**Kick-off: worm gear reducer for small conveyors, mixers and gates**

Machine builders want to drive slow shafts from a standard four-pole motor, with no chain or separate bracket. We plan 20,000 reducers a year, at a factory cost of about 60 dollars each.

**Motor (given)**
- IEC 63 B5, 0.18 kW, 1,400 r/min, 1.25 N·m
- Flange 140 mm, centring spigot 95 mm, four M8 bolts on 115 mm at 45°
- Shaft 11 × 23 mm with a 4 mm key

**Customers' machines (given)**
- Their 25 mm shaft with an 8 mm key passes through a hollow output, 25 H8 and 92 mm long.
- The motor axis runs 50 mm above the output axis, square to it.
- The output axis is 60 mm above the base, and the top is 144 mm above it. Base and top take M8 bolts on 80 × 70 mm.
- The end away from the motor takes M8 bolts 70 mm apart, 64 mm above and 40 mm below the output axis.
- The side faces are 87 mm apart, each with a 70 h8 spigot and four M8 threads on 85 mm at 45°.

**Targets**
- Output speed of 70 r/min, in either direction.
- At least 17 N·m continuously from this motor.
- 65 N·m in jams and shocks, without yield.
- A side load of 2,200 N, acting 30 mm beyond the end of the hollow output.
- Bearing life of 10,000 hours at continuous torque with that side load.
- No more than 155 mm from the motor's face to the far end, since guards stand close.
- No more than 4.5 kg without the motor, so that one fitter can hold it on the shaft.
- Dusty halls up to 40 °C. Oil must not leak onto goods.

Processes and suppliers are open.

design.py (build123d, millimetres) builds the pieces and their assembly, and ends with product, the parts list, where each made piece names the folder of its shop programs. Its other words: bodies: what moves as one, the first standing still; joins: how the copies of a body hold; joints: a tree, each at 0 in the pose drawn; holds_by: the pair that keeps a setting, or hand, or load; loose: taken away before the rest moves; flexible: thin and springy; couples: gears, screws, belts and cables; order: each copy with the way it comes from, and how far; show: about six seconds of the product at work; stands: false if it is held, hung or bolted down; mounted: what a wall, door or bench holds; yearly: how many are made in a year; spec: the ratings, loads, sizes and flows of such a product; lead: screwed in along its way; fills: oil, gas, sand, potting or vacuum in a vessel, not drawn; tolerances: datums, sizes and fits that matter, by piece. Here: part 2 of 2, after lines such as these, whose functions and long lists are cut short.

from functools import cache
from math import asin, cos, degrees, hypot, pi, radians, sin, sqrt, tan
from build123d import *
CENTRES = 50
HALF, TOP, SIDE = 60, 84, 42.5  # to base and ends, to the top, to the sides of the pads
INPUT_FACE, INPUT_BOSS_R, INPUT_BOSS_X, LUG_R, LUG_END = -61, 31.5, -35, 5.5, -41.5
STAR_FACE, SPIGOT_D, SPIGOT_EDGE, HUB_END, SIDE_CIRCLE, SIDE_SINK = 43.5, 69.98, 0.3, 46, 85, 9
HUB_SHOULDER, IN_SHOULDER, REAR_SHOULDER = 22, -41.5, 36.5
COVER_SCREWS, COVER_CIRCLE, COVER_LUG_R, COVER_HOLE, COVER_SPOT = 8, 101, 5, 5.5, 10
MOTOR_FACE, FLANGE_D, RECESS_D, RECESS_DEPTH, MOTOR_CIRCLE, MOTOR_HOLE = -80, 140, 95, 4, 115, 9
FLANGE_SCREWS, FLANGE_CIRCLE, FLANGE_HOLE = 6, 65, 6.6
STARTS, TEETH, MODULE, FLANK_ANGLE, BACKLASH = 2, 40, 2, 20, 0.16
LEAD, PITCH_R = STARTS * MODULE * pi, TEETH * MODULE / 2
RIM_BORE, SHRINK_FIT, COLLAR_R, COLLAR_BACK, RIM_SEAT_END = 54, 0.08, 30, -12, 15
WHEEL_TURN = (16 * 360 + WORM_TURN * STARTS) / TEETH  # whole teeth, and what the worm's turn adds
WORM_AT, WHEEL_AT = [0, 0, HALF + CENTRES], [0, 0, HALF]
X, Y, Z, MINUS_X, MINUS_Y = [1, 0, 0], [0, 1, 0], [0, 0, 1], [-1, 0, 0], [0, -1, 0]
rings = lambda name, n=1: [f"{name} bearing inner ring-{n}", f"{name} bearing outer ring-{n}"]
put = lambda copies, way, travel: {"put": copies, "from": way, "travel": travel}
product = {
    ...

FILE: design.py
    "joins": [
        ["Wheel rim-1", "Wheel hub-1", "press"],  # the rim goes on at 180 C
        ["Nameplate-1", "Housing-1", "glue"],
        *[[a, b, "press"] for a, b in (
            ("Output bearing inner ring-1", "Wheel hub-1"), ("Output bearing inner ring-2", "Wheel hub-1"), ("Input bearing inner ring-1", "Worm shaft-1"), ("Rear bearing inner ring-1", "Worm shaft-1"),
            ("Output seal-1", "Housing-1"), ("Output seal-2", "Side cover-1"), ("Input seal-1", "Motor flange-1"), ("End cap-1", "Housing-1"))],
        ["Circlip-1", "Housing-1", "snap"],
    ],
    "tolerances": {  # the rim's shrink fit is that of H7/u6, and still grips in hot oil
        "Wheel rim": {"features": [{"at": [-RIM_BORE / 2, 0, 0], "size": "JS7"}]},
        "Wheel hub": {"features": [{"at": [-(RIM_BORE + SHRINK_FIT) / 2, 0, 0], "size": "js6"}]},
    },
    "joints": [
        {"name": "input", "type": "hinge", "on": "case", "moves": "worm", "at": WORM_AT, "axis": X},
        {"name": "output", "type": "hinge", "on": "case", "moves": "wheel", "at": WHEEL_AT, "axis": MINUS_Y},
        {"name": "near plug", "type": "slide", "on": "wheel", "moves": "near plug", "at": [0, -HUB_END, HALF], "axis": MINUS_Y, "range": [0, 60], "loose": True, "holds_by": ["Transit plug-1", "Wheel hub-1"]},
        {"name": "far plug", "type": "slide", "on": "wheel", "moves": "far plug", "at": [0, HUB_END, HALF], "axis": Y, "range": [0, 60], "loose": True, "holds_by": ["Transit plug-2", "Wheel hub-1"]},
    ],
    "couples": [{"follows": "output", "drive": "input", "ratio": STARTS / TEETH, "between": ["Wheel rim-1", "Worm shaft-1"]}],
    "order": [
        {"put": ["Housing-1"]},
        {"group": "wheel", "steps": [{"put": ["Wheel hub-1"]}, put(["Rim key-1"], [cos(radians(WHEEL_TURN)), 0, sin(radians(WHEEL_TURN))], 10), put(["Wheel rim-1"], MINUS_Y, 60),
                                     put(rings("Output", 1), MINUS_Y, 30), put(rings("Output", 2), Y, 30)]},
        put(["@wheel"], Y, 100),
        {"group": "cover", "steps": [{"put": ["Side cover-1"]}, put(["Cover O-ring-1"], MINUS_Y, 10)]},
        put(["@cover"], Y, 30),
        put([f"Cover screw-{n + 1}" for n in range(COVER_SCREWS)], Y, 30),
        # The worm goes in over the wheel, is lowered into mesh, and screws itself home as its bearing enters the seat
        {"group": "worm", "steps": [{"put": ["Worm shaft-1"]}, put(rings("Input"), MINUS_X, 40)]},
        {"put": ["@worm"], "path": [[INPUT_FACE - IN_SHOULDER - 0.1, 0, 0], [0, 0, 5], [-100, 0, 0]], "lead": LEAD, "at": WORM_AT},
        # The worm stands on its socket end, held upright by the input bearing, while the rear one is pressed on
        put(rings("Rear"), X, 30), put(["Support washer-1"], X, 15), put(["Circlip-1"], X, 15), put(["Shim-1"], MINUS_X, 30),
        {"group": "flange", "steps": [{"put": ["Motor flange-1"]}, put(["Flange O-ring-1"], X, 10)]},
        put(["@flange"], MINUS_X, 30),
        put([f"Flange screw-{n + 1}" for n in range(FLANGE_SCREWS)], MINUS_X, 35),
        # The output seals pass the hub's ends on a fitting cone, and a stepped drift sets their depth
        put(["Input seal-1"], MINUS_X, 25), put(["Output seal-1"], MINUS_Y, 15), put(["Output seal-2"], Y, 15), put(["End cap-1"], X, 15),
        put(["Sealing ring-1"], Z, 15), put(["Oil plug-1"], Z, 20),
        put(["Nameplate-1"], X, 15), put(["Transit plug-1"], MINUS_Y, 15), put(["Transit plug-2"], Y, 15),
    ],
    "show": [{"move": {"near plug": 60, "far plug": 60}, "seconds": 1}, {"move": {"input": 3600}, "seconds": 5, "steady": True}],
    "fills": [{"in": "Housing-1", "of": "synthetic oil", "litres": 0.15}],
    "stands": False,
    "mounted": ["Housing-1"],
    "spec": {
        "size": [HALF - MOTOR_FACE, FLANGE_D, HALF + CENTRES + FLANGE_D / 2],
        "grams": 3600,
        "mates": [["Motor flange-1", "IEC 63 B5 input", [MOTOR_FACE, 0, HALF + CENTRES], MINUS_X], ["Housing-1", "worm box 050"], ["Wheel hub-1", "keyed hub 25"], ["Worm shaft-1", "keyed hub 11"]],
        # The gears are rated 73 N m whatever the flange; the frame 63 motor that fits this one gives 1.25 N m, and so 20 N m at the output
        "work": [{"drive": "input", "by": "motor", "out": "output", "travel": 360 * STARTS / TEETH, "newtons": 73000},
                 {"drive": "input", "by": "motor", "out": "output", "travel": 360 * STARTS / TEETH, "newtons": 20000, "rated": 1250}],
        # The side load acts at the middle of a plug-in shaft; the air over the oil stays under 0.35 bar when hot
        "loads": [{"joint": "output", "newton_metres": 73}, {"on": "Wheel hub-1", "newtons": 2500, "way": [0, 0, -1], "at": [0, -HUB_END - 32, HALF]}, {"in": "Housing-1", "bar": 0.35}],
    },
}
